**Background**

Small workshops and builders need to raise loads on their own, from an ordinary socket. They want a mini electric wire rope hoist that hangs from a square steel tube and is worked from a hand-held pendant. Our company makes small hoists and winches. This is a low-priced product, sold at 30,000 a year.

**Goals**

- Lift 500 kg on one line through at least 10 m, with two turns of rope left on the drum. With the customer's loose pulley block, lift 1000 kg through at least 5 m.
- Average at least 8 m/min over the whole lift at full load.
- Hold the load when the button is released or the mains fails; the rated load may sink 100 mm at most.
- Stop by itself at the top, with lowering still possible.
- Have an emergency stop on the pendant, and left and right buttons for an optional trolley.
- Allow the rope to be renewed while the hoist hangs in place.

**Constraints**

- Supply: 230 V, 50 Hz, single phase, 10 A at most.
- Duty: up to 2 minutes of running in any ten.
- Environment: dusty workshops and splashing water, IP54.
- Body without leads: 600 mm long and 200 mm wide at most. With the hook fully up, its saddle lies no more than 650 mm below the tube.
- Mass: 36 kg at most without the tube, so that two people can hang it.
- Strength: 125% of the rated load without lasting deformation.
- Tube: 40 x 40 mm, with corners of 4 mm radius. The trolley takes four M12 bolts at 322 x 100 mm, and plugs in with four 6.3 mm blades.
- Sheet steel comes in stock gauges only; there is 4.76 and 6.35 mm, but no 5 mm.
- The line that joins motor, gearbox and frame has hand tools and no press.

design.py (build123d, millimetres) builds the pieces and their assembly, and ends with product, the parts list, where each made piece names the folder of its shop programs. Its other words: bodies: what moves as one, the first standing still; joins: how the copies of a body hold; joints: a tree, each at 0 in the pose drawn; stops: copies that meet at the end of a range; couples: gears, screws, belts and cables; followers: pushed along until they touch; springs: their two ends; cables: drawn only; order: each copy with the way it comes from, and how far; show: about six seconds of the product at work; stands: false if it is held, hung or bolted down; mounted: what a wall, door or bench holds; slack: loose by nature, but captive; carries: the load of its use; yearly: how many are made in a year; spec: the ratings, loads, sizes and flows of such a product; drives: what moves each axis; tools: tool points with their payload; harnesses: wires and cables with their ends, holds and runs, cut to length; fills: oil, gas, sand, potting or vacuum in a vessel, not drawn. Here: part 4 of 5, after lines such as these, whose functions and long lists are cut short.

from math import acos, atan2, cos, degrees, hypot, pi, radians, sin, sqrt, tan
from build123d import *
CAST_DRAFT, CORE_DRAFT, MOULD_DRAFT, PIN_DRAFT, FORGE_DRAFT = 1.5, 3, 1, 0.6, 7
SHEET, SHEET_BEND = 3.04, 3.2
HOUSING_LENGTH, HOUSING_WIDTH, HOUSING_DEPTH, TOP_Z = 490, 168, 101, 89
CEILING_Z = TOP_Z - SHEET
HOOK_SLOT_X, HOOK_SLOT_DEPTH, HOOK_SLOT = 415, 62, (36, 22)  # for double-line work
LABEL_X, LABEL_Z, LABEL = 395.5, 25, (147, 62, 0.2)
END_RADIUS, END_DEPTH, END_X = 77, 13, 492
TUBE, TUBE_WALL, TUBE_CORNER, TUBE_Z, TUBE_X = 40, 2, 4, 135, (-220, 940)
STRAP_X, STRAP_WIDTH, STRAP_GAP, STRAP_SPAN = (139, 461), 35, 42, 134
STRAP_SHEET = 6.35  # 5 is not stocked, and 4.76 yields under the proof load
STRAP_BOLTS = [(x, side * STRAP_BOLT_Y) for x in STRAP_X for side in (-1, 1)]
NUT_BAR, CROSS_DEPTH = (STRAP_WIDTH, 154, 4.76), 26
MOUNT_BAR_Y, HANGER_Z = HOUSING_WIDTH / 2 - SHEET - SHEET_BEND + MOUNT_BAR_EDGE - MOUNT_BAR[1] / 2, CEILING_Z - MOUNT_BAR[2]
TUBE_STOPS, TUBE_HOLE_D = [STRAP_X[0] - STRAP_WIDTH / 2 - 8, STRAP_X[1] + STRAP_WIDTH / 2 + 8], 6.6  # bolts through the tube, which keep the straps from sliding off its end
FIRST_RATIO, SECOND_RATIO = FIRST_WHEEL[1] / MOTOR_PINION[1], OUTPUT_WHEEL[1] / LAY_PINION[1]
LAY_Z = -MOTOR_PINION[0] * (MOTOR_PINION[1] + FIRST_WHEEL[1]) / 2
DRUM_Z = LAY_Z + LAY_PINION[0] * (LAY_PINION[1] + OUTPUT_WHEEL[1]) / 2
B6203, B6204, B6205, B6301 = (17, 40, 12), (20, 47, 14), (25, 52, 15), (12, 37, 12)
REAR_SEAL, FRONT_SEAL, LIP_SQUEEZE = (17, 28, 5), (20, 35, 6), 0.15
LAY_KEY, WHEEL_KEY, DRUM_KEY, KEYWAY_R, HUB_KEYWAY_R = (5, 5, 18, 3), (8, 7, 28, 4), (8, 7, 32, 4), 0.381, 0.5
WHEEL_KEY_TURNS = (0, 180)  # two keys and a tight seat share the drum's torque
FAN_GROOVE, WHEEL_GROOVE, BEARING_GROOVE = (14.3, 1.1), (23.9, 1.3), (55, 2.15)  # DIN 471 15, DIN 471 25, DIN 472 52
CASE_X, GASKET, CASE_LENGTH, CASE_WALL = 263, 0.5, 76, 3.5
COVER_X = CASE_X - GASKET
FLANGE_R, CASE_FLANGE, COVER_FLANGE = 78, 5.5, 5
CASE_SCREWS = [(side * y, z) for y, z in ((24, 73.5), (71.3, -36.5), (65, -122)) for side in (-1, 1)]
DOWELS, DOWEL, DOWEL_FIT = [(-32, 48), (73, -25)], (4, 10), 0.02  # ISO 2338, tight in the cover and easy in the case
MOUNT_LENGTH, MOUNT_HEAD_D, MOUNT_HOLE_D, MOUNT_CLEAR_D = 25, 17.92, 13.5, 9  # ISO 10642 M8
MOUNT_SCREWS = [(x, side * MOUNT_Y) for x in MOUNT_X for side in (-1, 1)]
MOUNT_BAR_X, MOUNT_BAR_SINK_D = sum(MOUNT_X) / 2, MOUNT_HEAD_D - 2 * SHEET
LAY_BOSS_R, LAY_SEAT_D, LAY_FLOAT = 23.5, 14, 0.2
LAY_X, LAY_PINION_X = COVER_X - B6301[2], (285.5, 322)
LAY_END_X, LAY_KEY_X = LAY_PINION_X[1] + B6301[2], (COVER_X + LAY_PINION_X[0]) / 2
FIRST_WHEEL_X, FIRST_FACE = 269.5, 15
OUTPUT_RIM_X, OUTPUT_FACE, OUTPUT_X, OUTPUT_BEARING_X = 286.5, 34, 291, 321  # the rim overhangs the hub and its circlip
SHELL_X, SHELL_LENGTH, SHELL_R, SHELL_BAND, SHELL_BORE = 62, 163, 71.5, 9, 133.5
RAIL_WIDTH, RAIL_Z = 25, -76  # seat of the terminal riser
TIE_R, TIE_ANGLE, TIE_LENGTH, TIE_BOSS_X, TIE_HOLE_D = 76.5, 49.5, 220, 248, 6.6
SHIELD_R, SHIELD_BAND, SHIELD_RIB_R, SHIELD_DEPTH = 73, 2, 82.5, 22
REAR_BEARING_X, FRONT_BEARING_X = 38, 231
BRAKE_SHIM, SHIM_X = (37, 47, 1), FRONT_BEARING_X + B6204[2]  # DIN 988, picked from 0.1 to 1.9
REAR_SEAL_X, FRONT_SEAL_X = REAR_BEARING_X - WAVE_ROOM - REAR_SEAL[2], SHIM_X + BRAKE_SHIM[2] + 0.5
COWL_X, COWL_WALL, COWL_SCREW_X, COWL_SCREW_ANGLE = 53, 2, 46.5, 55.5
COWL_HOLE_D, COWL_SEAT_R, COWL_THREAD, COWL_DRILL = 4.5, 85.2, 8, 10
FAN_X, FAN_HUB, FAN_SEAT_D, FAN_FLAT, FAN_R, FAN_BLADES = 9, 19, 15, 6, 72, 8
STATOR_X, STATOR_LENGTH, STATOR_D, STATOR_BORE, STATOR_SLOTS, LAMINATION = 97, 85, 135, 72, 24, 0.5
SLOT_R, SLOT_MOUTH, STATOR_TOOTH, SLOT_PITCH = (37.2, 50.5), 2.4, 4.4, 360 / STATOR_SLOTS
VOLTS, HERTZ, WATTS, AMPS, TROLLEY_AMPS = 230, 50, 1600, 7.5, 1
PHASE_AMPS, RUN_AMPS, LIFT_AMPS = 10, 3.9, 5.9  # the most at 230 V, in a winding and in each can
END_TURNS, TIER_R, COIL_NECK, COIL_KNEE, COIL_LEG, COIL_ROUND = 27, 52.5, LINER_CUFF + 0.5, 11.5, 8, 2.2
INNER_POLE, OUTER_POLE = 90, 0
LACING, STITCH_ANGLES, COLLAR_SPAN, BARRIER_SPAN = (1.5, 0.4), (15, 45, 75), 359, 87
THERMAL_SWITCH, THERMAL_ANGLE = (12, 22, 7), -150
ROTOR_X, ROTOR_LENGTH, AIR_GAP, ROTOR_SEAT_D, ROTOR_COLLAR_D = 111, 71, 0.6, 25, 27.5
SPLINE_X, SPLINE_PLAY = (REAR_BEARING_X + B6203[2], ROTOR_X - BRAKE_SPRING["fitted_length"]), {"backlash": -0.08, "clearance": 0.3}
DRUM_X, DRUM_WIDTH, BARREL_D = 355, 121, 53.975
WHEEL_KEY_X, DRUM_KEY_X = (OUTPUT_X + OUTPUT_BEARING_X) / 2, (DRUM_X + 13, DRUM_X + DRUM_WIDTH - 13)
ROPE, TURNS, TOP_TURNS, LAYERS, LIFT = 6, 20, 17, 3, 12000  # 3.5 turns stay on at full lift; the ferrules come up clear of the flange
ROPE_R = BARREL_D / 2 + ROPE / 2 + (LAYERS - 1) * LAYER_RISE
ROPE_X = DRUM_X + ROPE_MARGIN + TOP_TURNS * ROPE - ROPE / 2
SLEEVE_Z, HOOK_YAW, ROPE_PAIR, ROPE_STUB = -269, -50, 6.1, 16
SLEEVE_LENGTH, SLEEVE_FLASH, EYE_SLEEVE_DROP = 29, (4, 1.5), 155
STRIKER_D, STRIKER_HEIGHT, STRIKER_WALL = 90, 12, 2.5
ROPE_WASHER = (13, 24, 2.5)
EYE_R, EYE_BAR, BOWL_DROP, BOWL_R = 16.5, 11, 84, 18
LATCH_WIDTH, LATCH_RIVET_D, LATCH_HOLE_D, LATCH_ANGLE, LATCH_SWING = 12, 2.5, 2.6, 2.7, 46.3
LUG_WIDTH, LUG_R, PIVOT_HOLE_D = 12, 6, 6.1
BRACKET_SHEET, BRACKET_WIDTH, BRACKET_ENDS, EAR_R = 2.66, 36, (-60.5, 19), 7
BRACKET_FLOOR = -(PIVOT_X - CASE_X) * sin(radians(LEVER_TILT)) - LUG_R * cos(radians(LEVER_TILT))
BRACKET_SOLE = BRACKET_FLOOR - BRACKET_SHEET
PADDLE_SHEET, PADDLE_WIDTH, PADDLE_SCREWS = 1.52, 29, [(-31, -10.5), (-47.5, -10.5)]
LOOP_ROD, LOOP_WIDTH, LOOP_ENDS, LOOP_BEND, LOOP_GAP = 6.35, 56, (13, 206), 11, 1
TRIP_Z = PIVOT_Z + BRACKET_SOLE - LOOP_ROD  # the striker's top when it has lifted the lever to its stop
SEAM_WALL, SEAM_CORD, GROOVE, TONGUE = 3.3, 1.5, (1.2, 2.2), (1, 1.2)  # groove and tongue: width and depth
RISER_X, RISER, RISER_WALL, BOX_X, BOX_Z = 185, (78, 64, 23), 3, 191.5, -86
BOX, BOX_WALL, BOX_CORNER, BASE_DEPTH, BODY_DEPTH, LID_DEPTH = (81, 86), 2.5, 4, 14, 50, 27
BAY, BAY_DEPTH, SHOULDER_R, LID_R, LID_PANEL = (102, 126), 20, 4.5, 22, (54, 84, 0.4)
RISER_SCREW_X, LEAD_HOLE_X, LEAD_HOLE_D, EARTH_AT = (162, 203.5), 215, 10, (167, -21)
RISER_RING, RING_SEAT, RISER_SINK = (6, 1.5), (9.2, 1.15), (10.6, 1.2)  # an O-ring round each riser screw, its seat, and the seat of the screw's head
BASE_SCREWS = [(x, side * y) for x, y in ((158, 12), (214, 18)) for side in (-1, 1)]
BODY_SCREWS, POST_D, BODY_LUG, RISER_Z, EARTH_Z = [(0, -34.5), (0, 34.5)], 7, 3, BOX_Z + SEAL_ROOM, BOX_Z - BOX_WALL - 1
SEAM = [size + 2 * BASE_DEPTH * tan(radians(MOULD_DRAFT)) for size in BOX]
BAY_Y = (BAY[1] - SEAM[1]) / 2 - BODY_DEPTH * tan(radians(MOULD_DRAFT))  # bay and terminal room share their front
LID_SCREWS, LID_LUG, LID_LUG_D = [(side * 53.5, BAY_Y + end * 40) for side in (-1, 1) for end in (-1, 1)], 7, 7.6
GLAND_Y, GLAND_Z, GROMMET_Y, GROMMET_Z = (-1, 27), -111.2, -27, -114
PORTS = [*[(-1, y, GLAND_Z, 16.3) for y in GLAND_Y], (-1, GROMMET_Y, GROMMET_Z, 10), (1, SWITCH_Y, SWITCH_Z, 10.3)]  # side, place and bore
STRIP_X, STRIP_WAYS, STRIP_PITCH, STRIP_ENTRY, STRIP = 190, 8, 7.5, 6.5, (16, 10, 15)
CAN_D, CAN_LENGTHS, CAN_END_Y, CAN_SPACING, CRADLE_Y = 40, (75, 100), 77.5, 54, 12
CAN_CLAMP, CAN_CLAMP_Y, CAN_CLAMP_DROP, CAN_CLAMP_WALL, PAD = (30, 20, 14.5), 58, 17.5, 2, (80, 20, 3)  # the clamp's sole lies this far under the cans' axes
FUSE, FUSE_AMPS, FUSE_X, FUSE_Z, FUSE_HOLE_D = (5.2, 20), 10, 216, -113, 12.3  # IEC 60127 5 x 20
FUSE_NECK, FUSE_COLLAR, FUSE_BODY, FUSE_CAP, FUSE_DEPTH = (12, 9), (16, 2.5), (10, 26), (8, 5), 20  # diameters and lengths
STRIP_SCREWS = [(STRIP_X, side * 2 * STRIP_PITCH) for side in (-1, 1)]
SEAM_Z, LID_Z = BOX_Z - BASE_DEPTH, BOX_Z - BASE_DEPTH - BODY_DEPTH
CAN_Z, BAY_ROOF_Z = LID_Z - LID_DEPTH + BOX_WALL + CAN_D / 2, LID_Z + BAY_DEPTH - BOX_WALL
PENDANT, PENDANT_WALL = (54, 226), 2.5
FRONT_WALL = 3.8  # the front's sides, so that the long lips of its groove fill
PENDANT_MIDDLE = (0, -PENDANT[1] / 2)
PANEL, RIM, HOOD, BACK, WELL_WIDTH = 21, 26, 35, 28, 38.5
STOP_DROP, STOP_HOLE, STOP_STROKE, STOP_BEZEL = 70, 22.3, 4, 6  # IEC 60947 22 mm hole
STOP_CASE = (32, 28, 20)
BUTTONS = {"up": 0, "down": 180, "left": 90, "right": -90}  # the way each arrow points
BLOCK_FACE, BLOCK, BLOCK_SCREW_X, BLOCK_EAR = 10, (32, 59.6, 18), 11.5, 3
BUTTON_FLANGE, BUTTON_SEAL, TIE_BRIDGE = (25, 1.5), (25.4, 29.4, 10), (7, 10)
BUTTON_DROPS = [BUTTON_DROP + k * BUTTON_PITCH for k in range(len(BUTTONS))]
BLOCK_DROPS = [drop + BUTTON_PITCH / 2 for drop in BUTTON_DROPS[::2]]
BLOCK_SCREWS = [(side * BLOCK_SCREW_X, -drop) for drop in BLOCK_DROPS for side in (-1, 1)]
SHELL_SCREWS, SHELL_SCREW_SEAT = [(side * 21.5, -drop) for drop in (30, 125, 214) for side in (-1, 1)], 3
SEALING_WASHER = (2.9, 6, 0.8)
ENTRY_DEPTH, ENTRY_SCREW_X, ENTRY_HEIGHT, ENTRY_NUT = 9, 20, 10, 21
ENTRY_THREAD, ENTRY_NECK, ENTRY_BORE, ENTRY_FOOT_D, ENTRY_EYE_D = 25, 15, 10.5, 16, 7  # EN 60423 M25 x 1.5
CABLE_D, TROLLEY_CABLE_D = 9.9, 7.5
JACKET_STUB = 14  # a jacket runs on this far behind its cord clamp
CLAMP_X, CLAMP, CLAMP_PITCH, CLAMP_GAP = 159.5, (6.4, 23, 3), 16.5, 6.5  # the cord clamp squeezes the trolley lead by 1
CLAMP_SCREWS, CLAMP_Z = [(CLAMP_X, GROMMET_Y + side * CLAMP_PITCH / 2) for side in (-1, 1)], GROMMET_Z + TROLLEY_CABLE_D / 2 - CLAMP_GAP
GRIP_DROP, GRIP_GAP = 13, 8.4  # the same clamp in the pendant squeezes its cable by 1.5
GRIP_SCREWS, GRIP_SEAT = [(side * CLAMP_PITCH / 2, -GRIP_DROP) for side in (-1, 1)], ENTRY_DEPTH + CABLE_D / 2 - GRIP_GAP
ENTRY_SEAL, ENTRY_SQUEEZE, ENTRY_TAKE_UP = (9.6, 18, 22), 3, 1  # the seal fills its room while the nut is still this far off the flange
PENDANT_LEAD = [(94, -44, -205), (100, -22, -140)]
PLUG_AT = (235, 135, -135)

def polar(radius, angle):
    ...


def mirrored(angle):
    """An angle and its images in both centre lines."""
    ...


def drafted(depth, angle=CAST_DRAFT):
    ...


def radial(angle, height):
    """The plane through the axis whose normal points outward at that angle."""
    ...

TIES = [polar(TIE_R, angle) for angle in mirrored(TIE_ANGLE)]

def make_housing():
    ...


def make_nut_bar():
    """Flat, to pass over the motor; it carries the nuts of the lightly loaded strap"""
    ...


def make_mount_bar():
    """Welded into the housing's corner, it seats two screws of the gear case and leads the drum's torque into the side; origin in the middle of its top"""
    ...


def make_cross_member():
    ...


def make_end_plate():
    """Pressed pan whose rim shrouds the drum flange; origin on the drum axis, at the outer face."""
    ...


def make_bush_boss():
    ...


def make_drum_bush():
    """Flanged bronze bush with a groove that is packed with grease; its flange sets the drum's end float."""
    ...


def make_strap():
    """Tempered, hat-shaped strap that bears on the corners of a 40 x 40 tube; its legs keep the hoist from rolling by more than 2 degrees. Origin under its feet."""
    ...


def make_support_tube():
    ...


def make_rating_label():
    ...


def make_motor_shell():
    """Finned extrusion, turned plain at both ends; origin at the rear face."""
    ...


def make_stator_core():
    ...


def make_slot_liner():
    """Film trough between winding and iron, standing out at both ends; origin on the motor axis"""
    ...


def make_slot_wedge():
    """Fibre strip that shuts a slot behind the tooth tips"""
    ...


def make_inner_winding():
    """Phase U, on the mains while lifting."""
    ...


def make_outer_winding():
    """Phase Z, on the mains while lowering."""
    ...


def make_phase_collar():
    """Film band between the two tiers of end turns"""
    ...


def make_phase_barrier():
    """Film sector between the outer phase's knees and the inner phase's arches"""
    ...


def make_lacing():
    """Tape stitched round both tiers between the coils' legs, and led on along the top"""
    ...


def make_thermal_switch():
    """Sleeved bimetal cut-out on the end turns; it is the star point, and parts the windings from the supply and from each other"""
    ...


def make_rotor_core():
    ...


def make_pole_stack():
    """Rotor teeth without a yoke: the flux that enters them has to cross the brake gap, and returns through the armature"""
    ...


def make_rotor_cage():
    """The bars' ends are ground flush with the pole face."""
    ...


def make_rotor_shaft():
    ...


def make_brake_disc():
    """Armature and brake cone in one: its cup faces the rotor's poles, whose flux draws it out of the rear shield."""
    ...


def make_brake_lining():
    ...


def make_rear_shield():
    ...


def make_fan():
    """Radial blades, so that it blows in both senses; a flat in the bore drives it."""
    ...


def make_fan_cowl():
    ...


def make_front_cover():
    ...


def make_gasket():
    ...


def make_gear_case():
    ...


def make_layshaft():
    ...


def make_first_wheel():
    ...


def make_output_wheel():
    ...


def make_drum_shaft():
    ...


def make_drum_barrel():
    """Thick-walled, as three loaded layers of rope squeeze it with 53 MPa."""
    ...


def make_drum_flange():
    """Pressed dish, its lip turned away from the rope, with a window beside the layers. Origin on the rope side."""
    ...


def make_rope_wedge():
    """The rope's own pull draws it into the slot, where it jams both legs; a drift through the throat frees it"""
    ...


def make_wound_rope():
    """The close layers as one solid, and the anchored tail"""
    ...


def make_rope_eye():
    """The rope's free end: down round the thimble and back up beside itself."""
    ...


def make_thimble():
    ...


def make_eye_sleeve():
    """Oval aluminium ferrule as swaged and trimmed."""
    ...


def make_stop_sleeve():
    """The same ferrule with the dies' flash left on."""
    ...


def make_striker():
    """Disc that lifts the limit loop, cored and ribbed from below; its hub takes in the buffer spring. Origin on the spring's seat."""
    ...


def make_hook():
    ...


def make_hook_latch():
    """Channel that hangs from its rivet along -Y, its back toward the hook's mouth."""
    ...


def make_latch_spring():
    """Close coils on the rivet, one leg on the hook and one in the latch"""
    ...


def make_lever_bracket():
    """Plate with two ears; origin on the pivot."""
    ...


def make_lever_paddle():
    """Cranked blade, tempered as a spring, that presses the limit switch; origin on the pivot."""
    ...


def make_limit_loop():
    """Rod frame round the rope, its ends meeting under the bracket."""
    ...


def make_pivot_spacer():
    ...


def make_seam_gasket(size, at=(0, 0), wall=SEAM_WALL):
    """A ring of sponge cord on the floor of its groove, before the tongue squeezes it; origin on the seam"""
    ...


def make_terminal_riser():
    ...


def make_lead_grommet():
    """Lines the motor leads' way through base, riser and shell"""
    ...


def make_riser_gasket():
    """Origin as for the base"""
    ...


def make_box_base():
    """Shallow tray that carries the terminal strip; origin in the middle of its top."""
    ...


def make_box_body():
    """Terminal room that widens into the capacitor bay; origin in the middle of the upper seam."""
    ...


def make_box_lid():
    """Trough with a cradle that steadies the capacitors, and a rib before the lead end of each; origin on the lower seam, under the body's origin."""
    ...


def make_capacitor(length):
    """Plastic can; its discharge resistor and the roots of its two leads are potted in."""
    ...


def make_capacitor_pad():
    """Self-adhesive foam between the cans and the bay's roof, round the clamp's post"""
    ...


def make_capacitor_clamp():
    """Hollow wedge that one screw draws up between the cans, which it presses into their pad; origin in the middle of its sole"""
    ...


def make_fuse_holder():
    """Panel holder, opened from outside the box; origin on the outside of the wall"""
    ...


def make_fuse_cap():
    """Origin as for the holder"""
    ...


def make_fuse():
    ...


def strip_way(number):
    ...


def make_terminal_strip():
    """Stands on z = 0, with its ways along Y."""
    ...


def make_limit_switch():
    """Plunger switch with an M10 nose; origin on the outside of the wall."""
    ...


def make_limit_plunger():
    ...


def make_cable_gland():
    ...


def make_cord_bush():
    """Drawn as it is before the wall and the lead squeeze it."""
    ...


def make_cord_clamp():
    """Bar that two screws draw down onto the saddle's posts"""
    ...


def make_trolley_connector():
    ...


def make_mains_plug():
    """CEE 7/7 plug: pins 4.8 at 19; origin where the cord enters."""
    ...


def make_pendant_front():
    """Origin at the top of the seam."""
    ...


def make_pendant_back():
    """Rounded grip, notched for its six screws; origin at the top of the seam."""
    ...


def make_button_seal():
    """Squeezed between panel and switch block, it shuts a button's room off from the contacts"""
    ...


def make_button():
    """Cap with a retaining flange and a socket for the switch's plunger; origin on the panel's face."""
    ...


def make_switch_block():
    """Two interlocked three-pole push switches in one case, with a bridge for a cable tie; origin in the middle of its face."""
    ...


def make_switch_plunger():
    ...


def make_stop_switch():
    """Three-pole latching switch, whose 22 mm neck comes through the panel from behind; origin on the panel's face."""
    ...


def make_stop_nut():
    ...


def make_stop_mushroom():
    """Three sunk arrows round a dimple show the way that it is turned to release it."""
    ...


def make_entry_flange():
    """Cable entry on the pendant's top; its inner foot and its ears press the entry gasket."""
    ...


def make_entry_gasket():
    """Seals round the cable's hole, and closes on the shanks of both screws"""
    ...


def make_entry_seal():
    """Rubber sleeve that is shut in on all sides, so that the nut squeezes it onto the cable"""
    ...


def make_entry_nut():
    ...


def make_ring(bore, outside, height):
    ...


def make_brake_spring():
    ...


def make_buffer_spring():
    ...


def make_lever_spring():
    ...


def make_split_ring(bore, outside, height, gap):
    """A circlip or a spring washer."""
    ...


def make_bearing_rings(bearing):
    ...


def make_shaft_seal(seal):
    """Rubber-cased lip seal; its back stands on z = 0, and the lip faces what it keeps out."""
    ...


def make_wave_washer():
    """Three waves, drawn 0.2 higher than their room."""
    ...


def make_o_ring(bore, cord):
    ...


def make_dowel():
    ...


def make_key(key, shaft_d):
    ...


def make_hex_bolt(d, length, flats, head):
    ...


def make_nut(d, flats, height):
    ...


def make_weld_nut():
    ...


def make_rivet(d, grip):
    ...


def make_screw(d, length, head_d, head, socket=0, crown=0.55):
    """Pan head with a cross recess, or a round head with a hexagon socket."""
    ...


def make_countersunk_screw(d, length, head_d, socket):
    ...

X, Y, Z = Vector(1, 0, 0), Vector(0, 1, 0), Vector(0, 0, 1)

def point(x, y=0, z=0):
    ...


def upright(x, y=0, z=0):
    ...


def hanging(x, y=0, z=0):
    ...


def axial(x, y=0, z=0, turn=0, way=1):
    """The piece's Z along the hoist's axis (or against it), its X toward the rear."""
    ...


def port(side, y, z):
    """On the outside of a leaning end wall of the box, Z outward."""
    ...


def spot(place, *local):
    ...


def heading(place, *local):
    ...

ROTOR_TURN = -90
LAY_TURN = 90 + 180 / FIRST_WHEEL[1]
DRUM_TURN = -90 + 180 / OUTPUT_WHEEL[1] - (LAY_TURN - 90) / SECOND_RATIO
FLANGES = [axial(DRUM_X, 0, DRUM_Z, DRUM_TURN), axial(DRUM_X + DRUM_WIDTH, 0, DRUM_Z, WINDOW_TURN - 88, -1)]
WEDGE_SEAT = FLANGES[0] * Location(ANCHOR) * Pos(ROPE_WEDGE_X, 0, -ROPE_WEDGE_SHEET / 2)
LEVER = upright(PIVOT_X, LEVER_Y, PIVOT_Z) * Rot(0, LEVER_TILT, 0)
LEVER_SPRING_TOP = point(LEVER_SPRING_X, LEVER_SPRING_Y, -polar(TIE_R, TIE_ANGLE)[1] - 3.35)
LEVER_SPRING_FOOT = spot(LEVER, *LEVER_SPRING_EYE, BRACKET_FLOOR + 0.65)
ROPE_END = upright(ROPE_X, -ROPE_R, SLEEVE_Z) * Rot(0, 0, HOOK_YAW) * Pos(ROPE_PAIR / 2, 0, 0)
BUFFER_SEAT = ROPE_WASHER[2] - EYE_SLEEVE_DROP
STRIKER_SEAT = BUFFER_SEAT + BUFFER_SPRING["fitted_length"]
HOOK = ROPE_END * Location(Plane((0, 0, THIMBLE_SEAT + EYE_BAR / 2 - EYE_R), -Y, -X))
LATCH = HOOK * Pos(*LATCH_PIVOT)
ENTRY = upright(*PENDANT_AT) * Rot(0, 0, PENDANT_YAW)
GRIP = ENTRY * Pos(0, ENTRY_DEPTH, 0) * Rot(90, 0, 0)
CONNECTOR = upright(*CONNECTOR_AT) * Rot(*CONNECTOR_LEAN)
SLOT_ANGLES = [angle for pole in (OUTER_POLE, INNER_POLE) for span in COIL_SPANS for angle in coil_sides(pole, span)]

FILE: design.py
COWL_SEATS = [axial(COWL_SCREW_X) * Location(radial(angle, 0).offset(COWL_SEAT_R)) for angle in mirrored(COWL_SCREW_ANGLE)]
STATOR_FACES = [axial(STATOR_X, way=-1), axial(STATOR_X + STATOR_LENGTH)]
CUT_OUT = STATOR_FACES[1] * Rot(0, 0, THERMAL_ANGLE) * Pos(TIER_R, 0, END_TURNS)
FUSE_SEAT = Location(Plane(point(FUSE_X, SEAM[1] / 2 + drafted(SEAM_Z - FUSE_Z, MOULD_DRAFT), FUSE_Z), X, Vector(0, 1, drafted(1, MOULD_DRAFT))))
CANS = [upright(BOX_X + side * CAN_SPACING / 2, CAN_END_Y, CAN_Z) * Rot(90, 0, 0) for side in (-1, 1)]
CAN_CLAMP_SOLE = upright(BOX_X, CAN_CLAMP_Y, CAN_Z - CAN_CLAMP_DROP)
*GLANDS, CORD_BUSH, LIMIT_SWITCH = [port(side, y, z) for side, y, z, _ in PORTS]

if __name__ == "__main__":
    strap, mount_bar, flange, spacer = make_strap(), make_mount_bar(), make_drum_flange(), make_pivot_spacer()
    button, switch_block, switch_plunger, cord_clamp, gland = make_button(), make_switch_block(), make_switch_plunger(), make_cord_clamp(), make_cable_gland()
    rear_bearing, front_bearing, drum_bearing, lay_bearing = map(make_bearing_rings, (B6203, B6204, B6205, B6301))
    strap_bolt, weld_nut, strap_washer, strap_lock = make_hex_bolt(12, 30, 18, 7.5), make_weld_nut(), make_ring(*ROPE_WASHER), make_split_ring(12.2, 21.1, 2.5, 1.5)
    tie_bolt, tie_lock, drum_key = make_hex_bolt(6, TIE_LENGTH, 10, 4), make_split_ring(6.1, 9.9, 1.6, 1), make_key(DRUM_KEY, B6205[0])
    mount_screw, case_screw, riser_screw = make_countersunk_screw(8, MOUNT_LENGTH, MOUNT_HEAD_D, 5), make_screw(5, 20, 8.5, 5, 4, 0.1), make_screw(5, 16, 9.5, 3.7)
    screw_m4, cowl_bolt, paddle_screw, paddle_nut = make_screw(4, 8, 8, 3.1), make_hex_bolt(4, 8, 7, 2.8), make_screw(4, 10, 8, 3.1), make_nut(4, 7, 5)
    gland_nut, riser_lock, riser_ring, wheel_key = make_nut(16, 20, 4.5), make_ring(5.3, 10, 0.6), make_o_ring(*RISER_RING), make_key(WHEEL_KEY, B6205[0])
    screw_m3, nut_m3, button_seal, sealing_washer = make_screw(3, 20, 5.6, 2.4), make_nut(3, 5.5, 2.4), make_button_seal(), make_ring(*SEALING_WASHER)
    long_tapper, short_tapper, body_tapper = make_screw(2.9, 19, 5.5, 2.4), make_screw(2.9, 9.5, 5.5, 2.4), make_screw(3.5, 13, 6.6, 2.9)
    liner, wedge, dowel, tie_washer, case_lock = make_slot_liner(), make_slot_wedge(), make_dowel(), make_ring(6.4, 12, 1.6), make_split_ring(5.1, 8.8, 1.6, 1)
    barrier, collar, lacing = make_phase_barrier(), make_phase_collar(), make_lacing()
    tube_bolt, tube_nut = make_hex_bolt(6, 50, 10, 4), make_nut(6, 10, 7)
    foot_z, shield_back = TOP_Z + STRAP_SHEET, SHELL_X - SHIELD_DEPTH
    assembly = Compound(children=[
        upright(0, 0, TOP_Z) * make_housing(),  # Housing-1
        axial(END_X, 0, DRUM_Z) * make_end_plate(),  # End plate-1
        axial(END_X, 0, DRUM_Z) * make_bush_boss(),  # Bush boss-1
        axial(END_X, 0, DRUM_Z) * make_drum_bush(),  # Drum bush-1
        hanging(STRAP_X[0], 0, CEILING_Z) * make_nut_bar(),  # Nut bar-1
        hanging(STRAP_X[1], 0, CEILING_Z) * make_cross_member(),  # Cross member-1
        *[upright(MOUNT_BAR_X, 0, CEILING_Z) * Rot(0, 0, turn) * Pos(0, MOUNT_BAR_Y) * mount_bar for turn in (0, 180)],  # Mount bar
        *[hanging(x, y, CEILING_Z - (NUT_BAR[2] if x == STRAP_X[0] else SHEET)) * weld_nut for x, y in STRAP_BOLTS],  # Weld nut
        upright(LABEL_X, -HOUSING_WIDTH / 2, LABEL_Z) * Rot(90, 0, 0) * make_rating_label(),  # Rating label-1
        axial(0, 0, TUBE_Z) * make_support_tube(),  # Support tube-1
        *[upright(x, 0, TOP_Z) * strap for x in STRAP_X],  # Strap
        *[upright(x, y, foot_z) * strap_washer for x, y in STRAP_BOLTS],  # Strap washer
        *[upright(x, y, foot_z + 2.5) * strap_lock for x, y in STRAP_BOLTS],  # Strap lock washer
        *[upright(x, y, foot_z + 5) * strap_bolt for x, y in STRAP_BOLTS],  # Strap bolt
        *[upright(x, -TUBE / 2, TUBE_Z) * Rot(90, 0, 0) * tube_bolt for x in TUBE_STOPS],  # Tube bolt
        *[upright(x, TUBE / 2, TUBE_Z) * Rot(-90, 0, 0) * tube_nut for x in TUBE_STOPS],  # Tube nut
        *[upright(x, y, TOP_Z) * mount_screw for x, y in MOUNT_SCREWS],  # Mount screw

        axial(SHELL_X) * make_motor_shell(),  # Motor shell-1
        axial(STATOR_X, turn=SLOT_PITCH / 2) * make_stator_core(),  # Stator core-1
        axial(STATOR_X) * make_outer_winding(),  # Outer winding-1
        axial(STATOR_X) * make_inner_winding(),  # Inner winding-1
        *[face * Rot(0, 0, INNER_POLE + turn - BARRIER_SPAN / 2) * Pos(0, 0, COIL_KNEE) * barrier for face in STATOR_FACES for turn in (0, 180)],  # Phase barrier
        *[face * collar for face in STATOR_FACES],  # Phase collar
        *[face * lacing for face in STATOR_FACES],  # Lacing
        *[axial(STATOR_X, turn=angle) * liner for angle in SLOT_ANGLES],  # Slot liner
        *[axial(STATOR_X + STATOR_LENGTH / 2) * Location(radial(angle, 0).offset(SLOT_R[0])) * Rot(0, 0, 90) * wedge for angle in SLOT_ANGLES],  # Slot wedge
        CUT_OUT * make_thermal_switch(),  # Thermal switch-1
        axial(0, turn=ROTOR_TURN) * make_rotor_shaft(),  # Rotor shaft-1
        axial(ROTOR_X) * make_rotor_core(),  # Rotor core-1

        axial(STATOR_X) * make_pole_stack(),  # Pole stack-1
        axial(ROTOR_X) * make_rotor_cage(),  # Rotor cage-1
        axial(SPLINE_X[1]) * make_brake_spring(),  # Brake spring-1
        axial(SHELL_X, turn=ROTOR_TURN) * make_brake_disc(),  # Brake disc-1
        axial(SHELL_X) * make_brake_lining(),  # Brake lining-1
        axial(SHELL_X) * make_rear_shield(),  # Rear shield-1
        axial(REAR_BEARING_X) * rear_bearing[0],  # Rear bearing inner-1
        axial(REAR_BEARING_X) * rear_bearing[1],  # Rear bearing outer-1
        axial(SHIM_X) * make_ring(*BRAKE_SHIM),  # Brake shim-1
        axial(FRONT_BEARING_X) * front_bearing[0],  # Front bearing inner-1
        axial(FRONT_BEARING_X) * front_bearing[1],  # Front bearing outer-1
        axial(REAR_BEARING_X, way=-1) * make_wave_washer(),  # Wave washer-1
        axial(REAR_SEAL_X + REAR_SEAL[2], way=-1) * make_shaft_seal(REAR_SEAL),  # Rear seal-1
        axial(FRONT_SEAL_X) * make_shaft_seal(FRONT_SEAL),  # Front seal-1
        *[axial(shield_back, y, z, way=-1) * tie_washer for y, z in TIES],  # Tie washer
        *[axial(shield_back - 1.6, y, z, way=-1) * tie_lock for y, z in TIES],  # Tie lock washer
        *[axial(shield_back - 3.2, *polar(TIE_R, angle), angle + 90, -1) * tie_bolt for angle in mirrored(TIE_ANGLE)],  # Tie bolt
        axial(FAN_X, turn=ROTOR_TURN) * make_fan(),  # Fan-1
        axial(FAN_X, turn=ROTOR_TURN, way=-1) * make_split_ring(FAN_GROOVE[0], 19.5, 1, 2),  # Fan circlip-1
        axial(COWL_X) * make_fan_cowl(),  # Fan cowl-1
        *[seat * cowl_bolt for seat in COWL_SEATS[:2]],  # Cowl bolt
        *[seat * screw_m4 for seat in COWL_SEATS[2:]],  # Cowl screw

        axial(COVER_X) * make_front_cover(),  # Front cover-1
        axial(COVER_X) * make_gasket(),  # Gasket-1
        axial(CASE_X) * make_gear_case(),  # Gear case-1
        *[axial(COVER_X - COVER_FLANGE, y, z) * dowel for y, z in DOWELS],  # Dowel
        *[axial(CASE_X + CASE_FLANGE, y, z) * case_lock for y, z in CASE_SCREWS],  # Case lock washer
        *[axial(CASE_X + CASE_FLANGE + 1.6, y, z) * case_screw for y, z in CASE_SCREWS],  # Case screw
        axial(0, 0, LAY_Z, LAY_TURN) * make_layshaft(),  # Layshaft-1
        axial(LAY_KEY_X, 0, LAY_Z, LAY_TURN) * make_key(LAY_KEY, LAY_SEAT_D),  # Lay key-1
        axial(FIRST_WHEEL_X, 0, LAY_Z, LAY_TURN) * make_first_wheel(),  # First wheel-1
        *[axial(x, 0, LAY_Z) * lay_bearing[0] for x in (LAY_X, LAY_END_X - B6301[2])],  # Lay bearing inner
        *[axial(x, 0, LAY_Z) * lay_bearing[1] for x in (LAY_X, LAY_END_X - B6301[2])],  # Lay bearing outer
        axial(OUTPUT_RIM_X, 0, DRUM_Z, DRUM_TURN) * make_output_wheel(),  # Output wheel-1
        axial(OUTPUT_X, 0, DRUM_Z, way=-1) * make_split_ring(WHEEL_GROOVE[0], 30.5, 1.2, 3),  # Wheel circlip-1
        axial(OUTPUT_BEARING_X, 0, DRUM_Z) * drum_bearing[0],  # Drum bearing inner-1
        axial(OUTPUT_BEARING_X, 0, DRUM_Z) * drum_bearing[1],  # Drum bearing outer-1
        axial(OUTPUT_BEARING_X, 0, DRUM_Z, way=-1) * make_split_ring(46, BEARING_GROOVE[0], 2, 8),  # Bearing circlip-1

        axial(0, 0, DRUM_Z, DRUM_TURN) * make_drum_shaft(),  # Drum shaft-1
        *[axial(WHEEL_KEY_X, 0, DRUM_Z, DRUM_TURN + turn) * wheel_key for turn in WHEEL_KEY_TURNS],  # Wheel key
        *[axial(x, 0, DRUM_Z, DRUM_TURN) * drum_key for x in DRUM_KEY_X],  # Drum key
        axial(DRUM_X, 0, DRUM_Z, DRUM_TURN) * make_drum_barrel(),  # Drum barrel-1
        *[place * flange for place in FLANGES],  # Drum flange
        FLANGES[0] * make_wound_rope(),  # Wound rope-1
        WEDGE_SEAT * make_rope_wedge(),  # Rope wedge-1

        ROPE_END * make_rope_eye(),  # Rope eye-1
        ROPE_END * make_thimble(),  # Thimble-1
        ROPE_END * make_stop_sleeve(),  # Stop sleeve-1
        ROPE_END * Pos(0, 0, -EYE_SLEEVE_DROP) * make_eye_sleeve(),  # Eye sleeve-1
        *[ROPE_END * Pos(0, 0, level) * strap_washer for level in (-EYE_SLEEVE_DROP, STRIKER_SEAT + STRIKER_WALL)],  # Rope washer
        ROPE_END * Pos(0, 0, BUFFER_SEAT) * make_buffer_spring(),  # Buffer spring-1
        ROPE_END * Pos(0, 0, STRIKER_SEAT) * make_striker(),  # Striker-1
        HOOK * make_hook(),  # Hook-1
        LATCH * Rot(0, 0, LATCH_ANGLE) * make_hook_latch(),  # Hook latch-1
        LATCH * make_latch_spring(),  # Latch spring-1
        LATCH * Pos(0, 0, LATCH_WIDTH / 2) * make_rivet(LATCH_RIVET_D, LATCH_WIDTH),  # Latch rivet-1

        LEVER * make_lever_bracket(),  # Lever bracket-1
        LEVER * make_lever_paddle(),  # Lever paddle-1
        LEVER * Pos(0, 0, BRACKET_SOLE - LOOP_ROD / 2) * make_limit_loop(),  # Limit loop-1
        *[LEVER * Pos(x, y, BRACKET_SOLE - PADDLE_SHEET) * Rot(180, 0, 0) * paddle_screw for x, y in PADDLE_SCREWS],  # Paddle screw
        *[LEVER * Pos(x, y, BRACKET_FLOOR) * paddle_nut for x, y in PADDLE_SCREWS],  # Paddle nut
        *[LEVER * Rot(tip, 0, 0) * Pos(0, 0, LUG_WIDTH / 2 + 0.2) * spacer for tip in (-90, 90)],  # Pivot spacer
        LEVER * Rot(-90, 0, 0) * Pos(0, 0, BRACKET_WIDTH / 2) * make_hex_bolt(6, 45, 10, 4),  # Pivot bolt-1
        LEVER * Rot(90, 0, 0) * Pos(0, 0, BRACKET_WIDTH / 2) * make_nut(6, 10, 7),  # Pivot nut-1
        Location(Plane(LEVER_SPRING_FOOT, z_dir=LEVER_SPRING_TOP - LEVER_SPRING_FOOT)) * make_lever_spring(),  # Lever spring-1

        upright(RISER_X, 0, RISER_Z) * make_terminal_riser(),  # Terminal riser-1
        *[upright(x, 0, RAIL_Z - RING_SEAT[1] / 2) * riser_ring for x in RISER_SCREW_X],  # Riser O-ring
        *[hanging(x, 0, RISER_Z + RISER_SINK[1]) * riser_lock for x in RISER_SCREW_X],  # Riser lock washer
        *[hanging(x, 0, RISER_Z + RISER_SINK[1] - 0.6) * riser_screw for x in RISER_SCREW_X],  # Riser screw
        upright(BOX_X, 0, BOX_Z) * make_riser_gasket(),  # Riser gasket-1
        upright(BOX_X, 0, BOX_Z) * make_box_base(),  # Box base-1
        upright(BOX_X, 0, SEAM_Z) * make_box_body(),  # Box body-1
        upright(BOX_X, 0, LID_Z) * make_box_lid(),  # Box lid-1
        upright(BOX_X, 0, SEAM_Z) * make_seam_gasket(SEAM),  # Base gasket-1
        upright(BOX_X, 0, LID_Z) * make_seam_gasket(BAY, (0, BAY_Y)),  # Lid gasket-1
        *[hanging(x, y, BOX_Z - BOX_WALL) * short_tapper for x, y in BASE_SCREWS],  # Base screw
        *[hanging(BOX_X + x, y, SEAM_Z - BODY_LUG) * body_tapper for x, y in BODY_SCREWS],  # Body screw
        *[hanging(BOX_X + x, y, LID_Z - LID_LUG) * long_tapper for x, y in LID_SCREWS],  # Lid screw
        hanging(STRIP_X, 0, BOX_Z - BOX_WALL) * make_terminal_strip(),  # Terminal strip-1
        *[hanging(x, y, BOX_Z - BOX_WALL - STRIP[1]) * long_tapper for x, y in STRIP_SCREWS],  # Strip screw
        hanging(*EARTH_AT, EARTH_Z) * make_ring(4.3, 8, 0.5),  # Earth lock washer-1
        hanging(*EARTH_AT, EARTH_Z - 0.5) * screw_m4,  # Earth screw-1
        upright(LEAD_HOLE_X, 0, BOX_Z - BOX_WALL) * make_lead_grommet(),  # Lead grommet-1
        CANS[0] * make_capacitor(CAN_LENGTHS[0]),  # Capacitor-1
        CANS[1] * make_capacitor(CAN_LENGTHS[1]),  # Lift capacitor-1
        hanging(BOX_X, CAN_CLAMP_Y, BAY_ROOF_Z) * make_capacitor_pad(),  # Capacitor pad-1
        CAN_CLAMP_SOLE * make_capacitor_clamp(),  # Capacitor clamp-1
        CAN_CLAMP_SOLE * Pos(0, 0, CAN_CLAMP[2] - CAN_CLAMP_WALL) * Rot(180, 0, 0) * short_tapper,  # Holder screw-1
        FUSE_SEAT * make_fuse_holder(),  # Fuse holder-1
        FUSE_SEAT * Rot(180, 0, 0) * Pos(0, 0, SEAM_WALL) * make_nut(FUSE_NECK[0], 15, 3),  # Holder nut-1
        FUSE_SEAT * Pos(0, 0, FUSE[1] / 2 - FUSE_DEPTH) * make_fuse(),  # Fuse-1
        FUSE_SEAT * make_fuse_cap(),  # Holder cap-1
        *[place * gland for place in GLANDS],  # Cable gland
        *[place * Rot(180, 0, 0) * Pos(0, 0, SEAM_WALL) * gland_nut for place in GLANDS],  # Gland nut
        CORD_BUSH * make_cord_bush(),  # Cord bush-1
        hanging(CLAMP_X, GROMMET_Y, CLAMP_Z) * cord_clamp,  # Cord clamp-1
        *[hanging(x, y, CLAMP_Z - CLAMP[2]) * short_tapper for x, y in CLAMP_SCREWS],  # Clamp screw
        LIMIT_SWITCH * make_limit_switch(),  # Limit switch-1
        LIMIT_SWITCH * make_limit_plunger(),  # Limit plunger-1
        LIMIT_SWITCH * make_nut(10, 13, 2),  # Limit switch nut-1
        CONNECTOR * make_trolley_connector(),  # Trolley connector-1
        axial(*PLUG_AT) * make_mains_plug(),  # Mains plug-1

        GRIP * make_pendant_front(),  # Pendant front-1
        GRIP * make_pendant_back(),  # Pendant back-1
        GRIP * make_seam_gasket(PENDANT, PENDANT_MIDDLE, FRONT_WALL),  # Pendant gasket-1
        GRIP * Pos(0, -GRIP_DROP, GRIP_SEAT) * Rot(180, 0, 90) * cord_clamp,  # Cord clamp-2
        *[GRIP * Pos(x, y, GRIP_SEAT - CLAMP[2]) * Rot(180, 0, 0) * short_tapper for x, y in GRIP_SCREWS],  # Pendant clamp screw
        *[GRIP * Pos(x, y, -SHELL_SCREW_SEAT) * Rot(180, 0, 0) * sealing_washer for x, y in SHELL_SCREWS],  # Pendant washer
        *[GRIP * Pos(x, y, -SHELL_SCREW_SEAT - SEALING_WASHER[2]) * Rot(180, 0, 0) * long_tapper for x, y in SHELL_SCREWS],  # Pendant screw
        *[GRIP * Pos(0, -drop, PANEL) * Rot(0, 0, arrow) * button for drop, arrow in zip(BUTTON_DROPS, BUTTONS.values())],  # Button
        *[GRIP * Pos(0, -drop, (BLOCK_FACE + PANEL - PENDANT_WALL - BUTTON_SEAL[2]) / 2) * button_seal for drop in BUTTON_DROPS],  # Button seal
        *[GRIP * Pos(0, -drop, BLOCK_FACE) * switch_block for drop in BLOCK_DROPS],  # Switch block
        *[GRIP * Pos(0, -drop, BLOCK_FACE) * switch_plunger for drop in BUTTON_DROPS],  # Switch plunger
        *[GRIP * Pos(x, y, BLOCK_FACE - BLOCK_EAR) * Rot(180, 0, 0) * short_tapper for x, y in BLOCK_SCREWS],  # Block screw
        GRIP * Pos(0, -STOP_DROP, PANEL) * make_stop_switch(),  # Stop switch-1
        GRIP * Pos(0, -STOP_DROP, PANEL) * make_stop_mushroom(),  # Stop mushroom-1
        GRIP * Pos(0, -STOP_DROP, PANEL) * make_stop_nut(),  # Stop nut-1
        ENTRY * make_entry_flange(),  # Entry flange-1
        ENTRY * Pos(0, 0, ENTRY_HEIGHT - ENTRY_SQUEEZE / 2) * make_entry_seal(),  # Entry seal-1
        ENTRY * Pos(0, 0, ENTRY_HEIGHT + ENTRY_TAKE_UP) * Rot(0, 0, 30) * make_entry_nut(),  # Entry nut-1
        ENTRY * make_entry_gasket(),  # Entry gasket-1
        *[ENTRY * Pos(side * ENTRY_SCREW_X, 0, ENTRY_HEIGHT) * screw_m3 for side in (-1, 1)],  # Entry screw
        *[ENTRY * Pos(side * ENTRY_SCREW_X, 0, -FRONT_WALL - 0.1) * Rot(180, 0, 30) * nut_m3 for side in (-1, 1)],  # Entry screw nut
    ])


def copies(name, count):
    return [f"{name}-{k + 1}" for k in range(count)]


def put(names, way=None, travel=None, **more):
    step = {"put": [names] if isinstance(names, str) else names, **more}
    return step if way is None else {**step, "from": way, "travel": travel}


def thread(d, pitch, start, end, male=False):
    return {"male": male, "d": d, "pitch": pitch, "from": start, "to": end}


def tapped(d, pitch, start, end, at=((0, 0),), on=Plane.XY, male=False):
    return [thread(d, pitch, on.from_local_coords((*place, start)), on.from_local_coords((*place, end)), male) for place in at]


def bought(name, material, finish, grams, **more):
    return {"bought": name, "material": material, "finish": finish, "grams": grams, **more}


GREEN_PAINT, GREEN_PLASTIC, BLACK, ZINC = "#3cbe0a paint", "#46b41e plastic", "black plastic", "zinc steel"
S235, S355, DC01, GEAR_STEEL = "mild steel S235", "structural steel S355", "steel DC01", "case-hardening steel 20MnCr5"
A380, ABS, EPDM = "aluminium A380", "ABS V0", "rubber EPDM"
MADE = {
    "Housing": (S355, GREEN_PAINT), "End plate": (S355, GREEN_PAINT), "Bush boss": (S235, GREEN_PAINT), "Drum bush": ("bronze CuSn12", "bronze"),
    "Nut bar": (S235, GREEN_PAINT), "Cross member": (S355, GREEN_PAINT), "Mount bar": (S235, GREEN_PAINT), "Strap": ("steel C45", ZINC), "Rating label": ("PET", "white plastic"),
    "Motor shell": ("aluminium 6063-T6", "aluminium"), "Stator core": ("electrical steel M400-50A", "steel"),
    "Outer winding": ("copper winding", "copper"), "Inner winding": ("copper winding", "copper"),
    **{name: ("polyester film", "#f0ece0 plastic") for name in ("Slot liner", "Phase barrier", "Phase collar")}, "Slot wedge": ("vulcanised fibre", "#9a3c2c plastic"),
    "Rotor shaft": (GEAR_STEEL, "steel"), **{name: ("electrical steel M400-50A", "steel") for name in ("Rotor core", "Pole stack")}, "Rotor cage": (A380, "aluminium"),
    "Brake spring": ("spring steel", "blackened steel"), "Brake disc": ("steel C45", "steel"), "Brake lining": ("bakelite", "#5a4632 plastic"),  # a phenolic friction compound
    "Rear shield": (A380, "aluminium"), "Fan": ("PP", BLACK), "Fan cowl": ("PP", BLACK),
    "Front cover": (A380, "aluminium"), "Gasket": ("kraft paper", "#8c8c84 plastic"), "Gear case": (A380, "aluminium"),
    "Layshaft": (GEAR_STEEL, "steel"), "First wheel": (GEAR_STEEL, "steel"), "Output wheel": (GEAR_STEEL, "steel"),
    "Drum shaft": ("alloy steel 42CrMo4", "steel"), "Drum barrel": (S355, GREEN_PAINT), "Drum flange": (S355, GREEN_PAINT),
    "Buffer spring": ("spring steel", ZINC), "Striker": ("PA6", BLACK), "Hook": ("alloy steel 42CrMo4", ZINC), "Hook latch": (DC01, ZINC), "Latch spring": ("spring steel", ZINC),
    "Lever bracket": (S355, ZINC), "Lever paddle": ("steel C45", ZINC), "Limit loop": (S235, ZINC), "Pivot spacer": (S235, ZINC), "Lever spring": ("spring steel", "brass"),
    "Terminal riser": (A380, "aluminium"), "Box base": (ABS, "#2a2b2d plastic"), "Box body": (ABS, "#2a2b2d plastic"), "Box lid": (ABS, "#2a2b2d plastic"),
    **{f"{name} gasket": (EPDM, "black rubber") for name in ("Riser", "Entry")}, "Button seal": (EPDM, "black rubber"),
    "Capacitor pad": ("foam", "black rubber"), "Lead grommet": ("rubber NBR", "black rubber"),
    "Pendant front": (ABS, GREEN_PLASTIC), "Pendant back": (ABS, GREEN_PLASTIC), "Button": (ABS, "white plastic"),
    "Entry flange": ("PA6", BLACK), "Entry seal": ("rubber NBR", "black rubber"), "Entry nut": ("PA6", BLACK),
    "Rope wedge": (S235, ZINC), "Cord clamp": ("PA6", BLACK), "Capacitor clamp": ("PA6", BLACK),
}
THREADS = {
    "Entry flange": tapped(ENTRY_THREAD, 1.5, ENTRY_HEIGHT + ENTRY_NECK, ENTRY_HEIGHT, male=True),
    "Entry nut": tapped(ENTRY_THREAD, 1.5, 0, ENTRY_NECK),
}
NUT_CARRIERS, PHASES = ["Nut bar-1", "Cross member-1"], ["Outer winding-1", "Inner winding-1"]
WIRE_ROPE = "galvanised wire rope 6 mm 7x19, 1870 N/mm2"
LIMIT_UNIT = "plunger limit switch, normally closed, 250 V 16 A"
BLOCK_UNIT = "two-button interlocked hoist switch, three poles to a button, sealed plungers, spring return, 500 V 16 A"
STOP_UNIT = "emergency stop switch 22 mm, latching, three poles normally closed, 500 V 16 A"
KEY_WAYS = [heading(axial(0, turn=DRUM_TURN + turn), 1, 0, 0) for turn in WHEEL_KEY_TURNS]
FACING, HOOK_SIDE, HOOK_MOUTH, LEVER_UP = heading(GRIP, 0, 0, 1), heading(HOOK, 0, 0, 1), heading(HOOK, 1, 0, 0), heading(LEVER, 0, 0, 1)
ROPE_LEAVES = point(ROPE_X, -ROPE_R, DRUM_Z)
HEADROOM = TRIP_Z - SLEEVE_Z - STRIKER_SEAT - STRIKER_WALL
MOTOR_RPM, MOTOR_TORQUE, START_TORQUE, RATED_KG = 2500, 3.9, 5.4, 500  # on the top layer the rated load asks 3.5 N m, and rises at 10.4 m/min
RATIO, GEAR_EFFICIENCY = FIRST_RATIO * SECOND_RATIO, 0.92
DRUM_TORQUE, DRUM_PEAK = [round(torque * RATIO * GEAR_EFFICIENCY) for torque in (MOTOR_TORQUE, START_TORQUE)]
DRUM_SPEED = round(6 * MOTOR_RPM / RATIO)
HOOK_RANGE = [-HEADROOM, LIFT - HEADROOM]
DRUM_RANGE = [degrees(travel / ROPE_R) for travel in HOOK_RANGE]  # at the top layer's radius; over its three layers the drum makes 54 turns
LINE_PULL, HOOK_SEAT = round(RATED_KG * 9.81), spot(HOOK, 0, -BOWL_DROP - BOWL_R)
DEAD_END = point(HOOK_SLOT_X, (HOUSING_WIDTH - SHEET) / 2, TOP_Z - HOOK_SLOT_DEPTH - HOOK_SLOT[0] / 2)  # where the hook hangs in double-line work

# The hoist draws up to 7.5 A at the rated load, for 2 minutes in 10; a winding carries more than that.
# Supply 230 V: L goes through the fuse (L1) down the pendant cable, and N beside it. The stop switch breaks both (L2, N1), and the line to winding Z (DOWN, Z).
# UP feeds winding U through the limit switch, DOWN feeds winding Z. The windings' other ends (U2, Z2) meet N1 in the thermal switch, which parts all three.
# Both capacitors have one lead on U. The second pole of UP or DOWN lays the small one (C1) on DOWN, the third pole of UP the large one (C2) too.
# The small one alone cannot keep the motor excited, so the brake shuts if the supply fails while a load sinks; letting go, the stop and the thermal switch each open the loop as well.
# LEFT and RIGHT (1 A) go on to the trolley connector, with N1 and earth. Earth ends on its own screw in the riser, which is screwed metal to metal.
WAYS = {net: number for number, net in enumerate(("LEFT", "RIGHT", "C2", "U", "Z", "N1", "C1", "N"), 1)}
INWARD, FUSE_OUT = heading(CORD_BUSH, 0, 0, -1), heading(FUSE_SEAT, 0, 0, 1)


def terminal(net, side):
    return {"on": "Terminal strip-1", "by": "screw", "at": point(STRIP_X + side * STRIP[0] / 2, strip_way(WAYS[net]), BOX_Z - BOX_WALL - STRIP_ENTRY), "out": X * side}


def contact(copy, x, drop, depth):
    return {"on": copy, "by": "screw", "at": spot(GRIP, x, -drop, depth), "out": -FACING}


def earth(angle):
    return {"on": "Earth screw-1", "by": "ring M4", "at": point(*EARTH_AT, EARTH_Z), "out": Vector(*polar(1, angle)), "row": -Z}


BLOCK_BACK, STOP_BACK, CONTACT_X = BLOCK_FACE - BLOCK[2], PANEL - PENDANT_WALL - STOP_CASE[2], (-11, -11, 11, 11)
STOP_POLES = {("Z", "DOWN"): -9, ("L1", "L2"): 0, ("N", "N1"): 9}  # the nets on each pole, and its place across the switch
STOP_CONTACTS = {net: contact("Stop switch-1", x, STOP_DROP + way * 9, STOP_BACK) for nets, x in STOP_POLES.items() for net, way in zip(nets, (-1, 1))}
BLOCK_CONTACTS = {**{name.upper(): contact(f"Switch block-{k // 2 + 1}", CONTACT_X[k], BUTTON_DROPS[k], BLOCK_BACK) for k, name in enumerate(BUTTONS)},
                  **{net: contact("Switch block-1", -4, drop, BLOCK_BACK) for net, drop in (("C2", BUTTON_DROPS[0] - 6), ("bridge", BLOCK_DROPS[0]), ("C1", BUTTON_DROPS[1] + 8))}}
PENDANT_CORES = [("L1", "brown", AMPS), ("N", "blue", AMPS), ("N1", "violet", AMPS), ("UP", "black", AMPS), ("Z", "grey 1.5 mm2", PHASE_AMPS), ("C1", "orange", RUN_AMPS), ("C2", "pink", LIFT_AMPS),
                 ("LEFT", "white", TROLLEY_AMPS), ("RIGHT", "red", TROLLEY_AMPS)]
MAINS_CORES = [("L", "brown", AMPS), ("N", "blue", AMPS), ("PE", "green-yellow", 0)]
TROLLEY_CORES = [("LEFT", "brown", TROLLEY_AMPS), ("RIGHT", "black", TROLLEY_AMPS), ("N1", "blue", TROLLEY_AMPS), ("PE", "green-yellow", 0)]


def cable(kind, d, start, end, cores):
    return {"kind": kind, "d": d, "from": start, "to": end, "cores": [[net, str(k), str(k), colour, amps] for k, (net, colour, amps) in enumerate(cores, 1)]}


def tails(jacket, prefix, size, cores):
    """The cores from where the jacket ends to their terminals."""
    return [[net, f"{jacket}.{k}", f"{prefix}{net}.1", colour if "mm2" in colour else f"{size} mm2 {colour}", amps] for k, (net, colour, amps) in enumerate(cores, 1)]


def jacket_end(gland):
    return {"by": "strip", "at": spot(gland, 0, 0, -10), "along": INWARD}


def fanned(start, prefix, **lengths):
    return [[start, length, prefix + net] for net, length in lengths.items()]


def tag(copy, at, out):
    return {"on": copy, "by": "solder", "at": at, "out": out}


def limit_tag(depth):
    return tag("Limit switch-1", spot(LIMIT_SWITCH, 7.5, -4, -depth), Y)


def can_leads(copy, number):
    return {"on": copy, "by": "lead", "at": spot(CANS[number], 8 - 16 * number, 6, CAN_LENGTHS[number]), "out": -Y, "row": X, "pitch": 2.8}


def winding_lead(copy, tier, angle):
    """The start or finish of a phase; it rises from the front end turns, between two stitches."""
    return {"on": copy, "by": "lead", "at": spot(STATOR_FACES[1], *polar(tier[1] - 3, angle), END_TURNS), "out": X}


def cut_out_lead(across, end):
    return {"on": "Thermal switch-1", "by": "lead", "at": spot(CUT_OUT, across, end * THERMAL_SWITCH[1] / 2, THERMAL_SWITCH[2] - 2), "out": heading(CUT_OUT, 0, end, 0)}


FUSE_TAGS = {"L": tag("Fuse holder-1", spot(FUSE_SEAT, 0, 0, -FUSE_BODY[1]), -FUSE_OUT), "L1": tag("Fuse holder-1", spot(FUSE_SEAT, -FUSE_BODY[0] / 2, 0, -16), -X)}
LEAD_JOIN = STATOR_FACES[1] * Rot(0, 0, -10) * Pos(52, 0, END_TURNS + 10)

HARNESSES = [
    {"name": "Mains cord", "after": "@box body",
     "ends": {"plug": {"on": "Mains plug-1", "drawn": "Mains plug-1", "by": "mould", "at": point(*PLUG_AT), "out": -X},
              "box": jacket_end(GLANDS[1]), "tL": FUSE_TAGS["L"], "tN": terminal("N", -1), "tPE": earth(90)},
     "holds": {"gland": {"by": "Cable gland-2", "at": spot(GLANDS[1], 0, 0, 10), "along": INWARD}},
     "runs": [["plug", 222, point(165, 118, -135), point(112, 66, -130), "gland", 20, "box"], *fanned("box", "t", L=70, N=30), ["box", 92, point(182, 22, -124), point(176, 4, -120), "tPE"]],
     "cables": [cable("3x1.5 rubber cable", CABLE_D, "plug", "box", MAINS_CORES)],
     "wires": tails("box", "t", 1.5, MAINS_CORES)},
    {"name": "Pendant cable", "after": "@box body",  # its lower end is wired before the pendant is closed
     "ends": {"box": jacket_end(GLANDS[0]), "grip": {"by": "strip", "at": spot(ENTRY, 0, 0, -GRIP_DROP - JACKET_STUB), "along": -Z, "body": "pendant"},
              **{f"t{net}": terminal(net, -1) for net in ("N1", "Z", "C1", "C2", "LEFT", "RIGHT")}, "tN": terminal("N", 1), "tUP": limit_tag(16), "tL1": FUSE_TAGS["L1"],
              **{f"p{net}": STOP_CONTACTS[net] for net in ("L1", "N", "N1", "Z")}, **{f"p{net}": BLOCK_CONTACTS[net] for net in ("UP", "C1", "C2", "LEFT", "RIGHT")}},
     "holds": {"gland": {"by": "Cable gland-1", "at": spot(GLANDS[0], 0, 0, 10), "along": INWARD},
               "seal": {"by": "Entry seal-1", "at": spot(ENTRY, 0, 0, ENTRY_HEIGHT + 9), "along": Z},
               "clamp": {"by": "Cord clamp-2", "at": spot(ENTRY, 0, 0, -GRIP_DROP), "along": Z},
               "tie": {"tie": "Switch block-1", "at": spot(GRIP, TIE_BRIDGE[0], TIE_BRIDGE[1] - BLOCK_DROPS[0], BLOCK_BACK - 7.5), "along": -Z}},
     "runs": [["grip", JACKET_STUB, "clamp", 32, "seal", 208, *[point(*place) for place in PENDANT_LEAD], "gland", 20, "box"],
              *fanned("box", "t", L1=65, N1=34, Z=32, C1=38, C2=32, LEFT=43, RIGHT=37, UP=72), ["box", 96, point(167, 5, -118), point(180, 14, -124), point(208, 20, -112), "tN"],
              *fanned("grip", "p", L1=52, N=53, N1=70, Z=55, UP=105, C2=95), ["grip", 105, "tie"], *fanned("tie", "p", C1=43, LEFT=65, RIGHT=100)],
     "cables": [cable("9x1 rubber cable, one core 1.5", CABLE_D, "grip", "box", PENDANT_CORES)],
     "wires": tails("box", "t", 1, PENDANT_CORES) + tails("grip", "p", 1, PENDANT_CORES)},
    {"name": "Pendant links", "after": "Stop nut-1",
     "ends": {"stop": STOP_CONTACTS["L2"],
              **{f"block{k}": contact(f"Switch block-{k}", 2, drop, BLOCK_BACK) for k, drop in enumerate(BLOCK_DROPS, 1)}},
     "runs": [["stop", 60, "block1"], ["block1", 85, "block2"]],
     "wires": [["L2", "stop.1", "block1.1", "1 mm2 brown", AMPS], ["L2", "block1.1", "block2.1", "1 mm2 brown", TROLLEY_AMPS]]},
    {"name": "Down link", "after": "Stop nut-1",  # the capacitors' poles are bridged on the block
     "ends": {"stop": STOP_CONTACTS["DOWN"], "bridge": BLOCK_CONTACTS["bridge"], "button": BLOCK_CONTACTS["DOWN"]},
     "runs": [["stop", 57, "bridge"], ["bridge", 30, "button"]],
     "wires": [["DOWN", "stop.1", "bridge.1", "1 mm2 grey", PHASE_AMPS], ["DOWN", "bridge.1", "button.1", "1 mm2 grey", PHASE_AMPS]]},
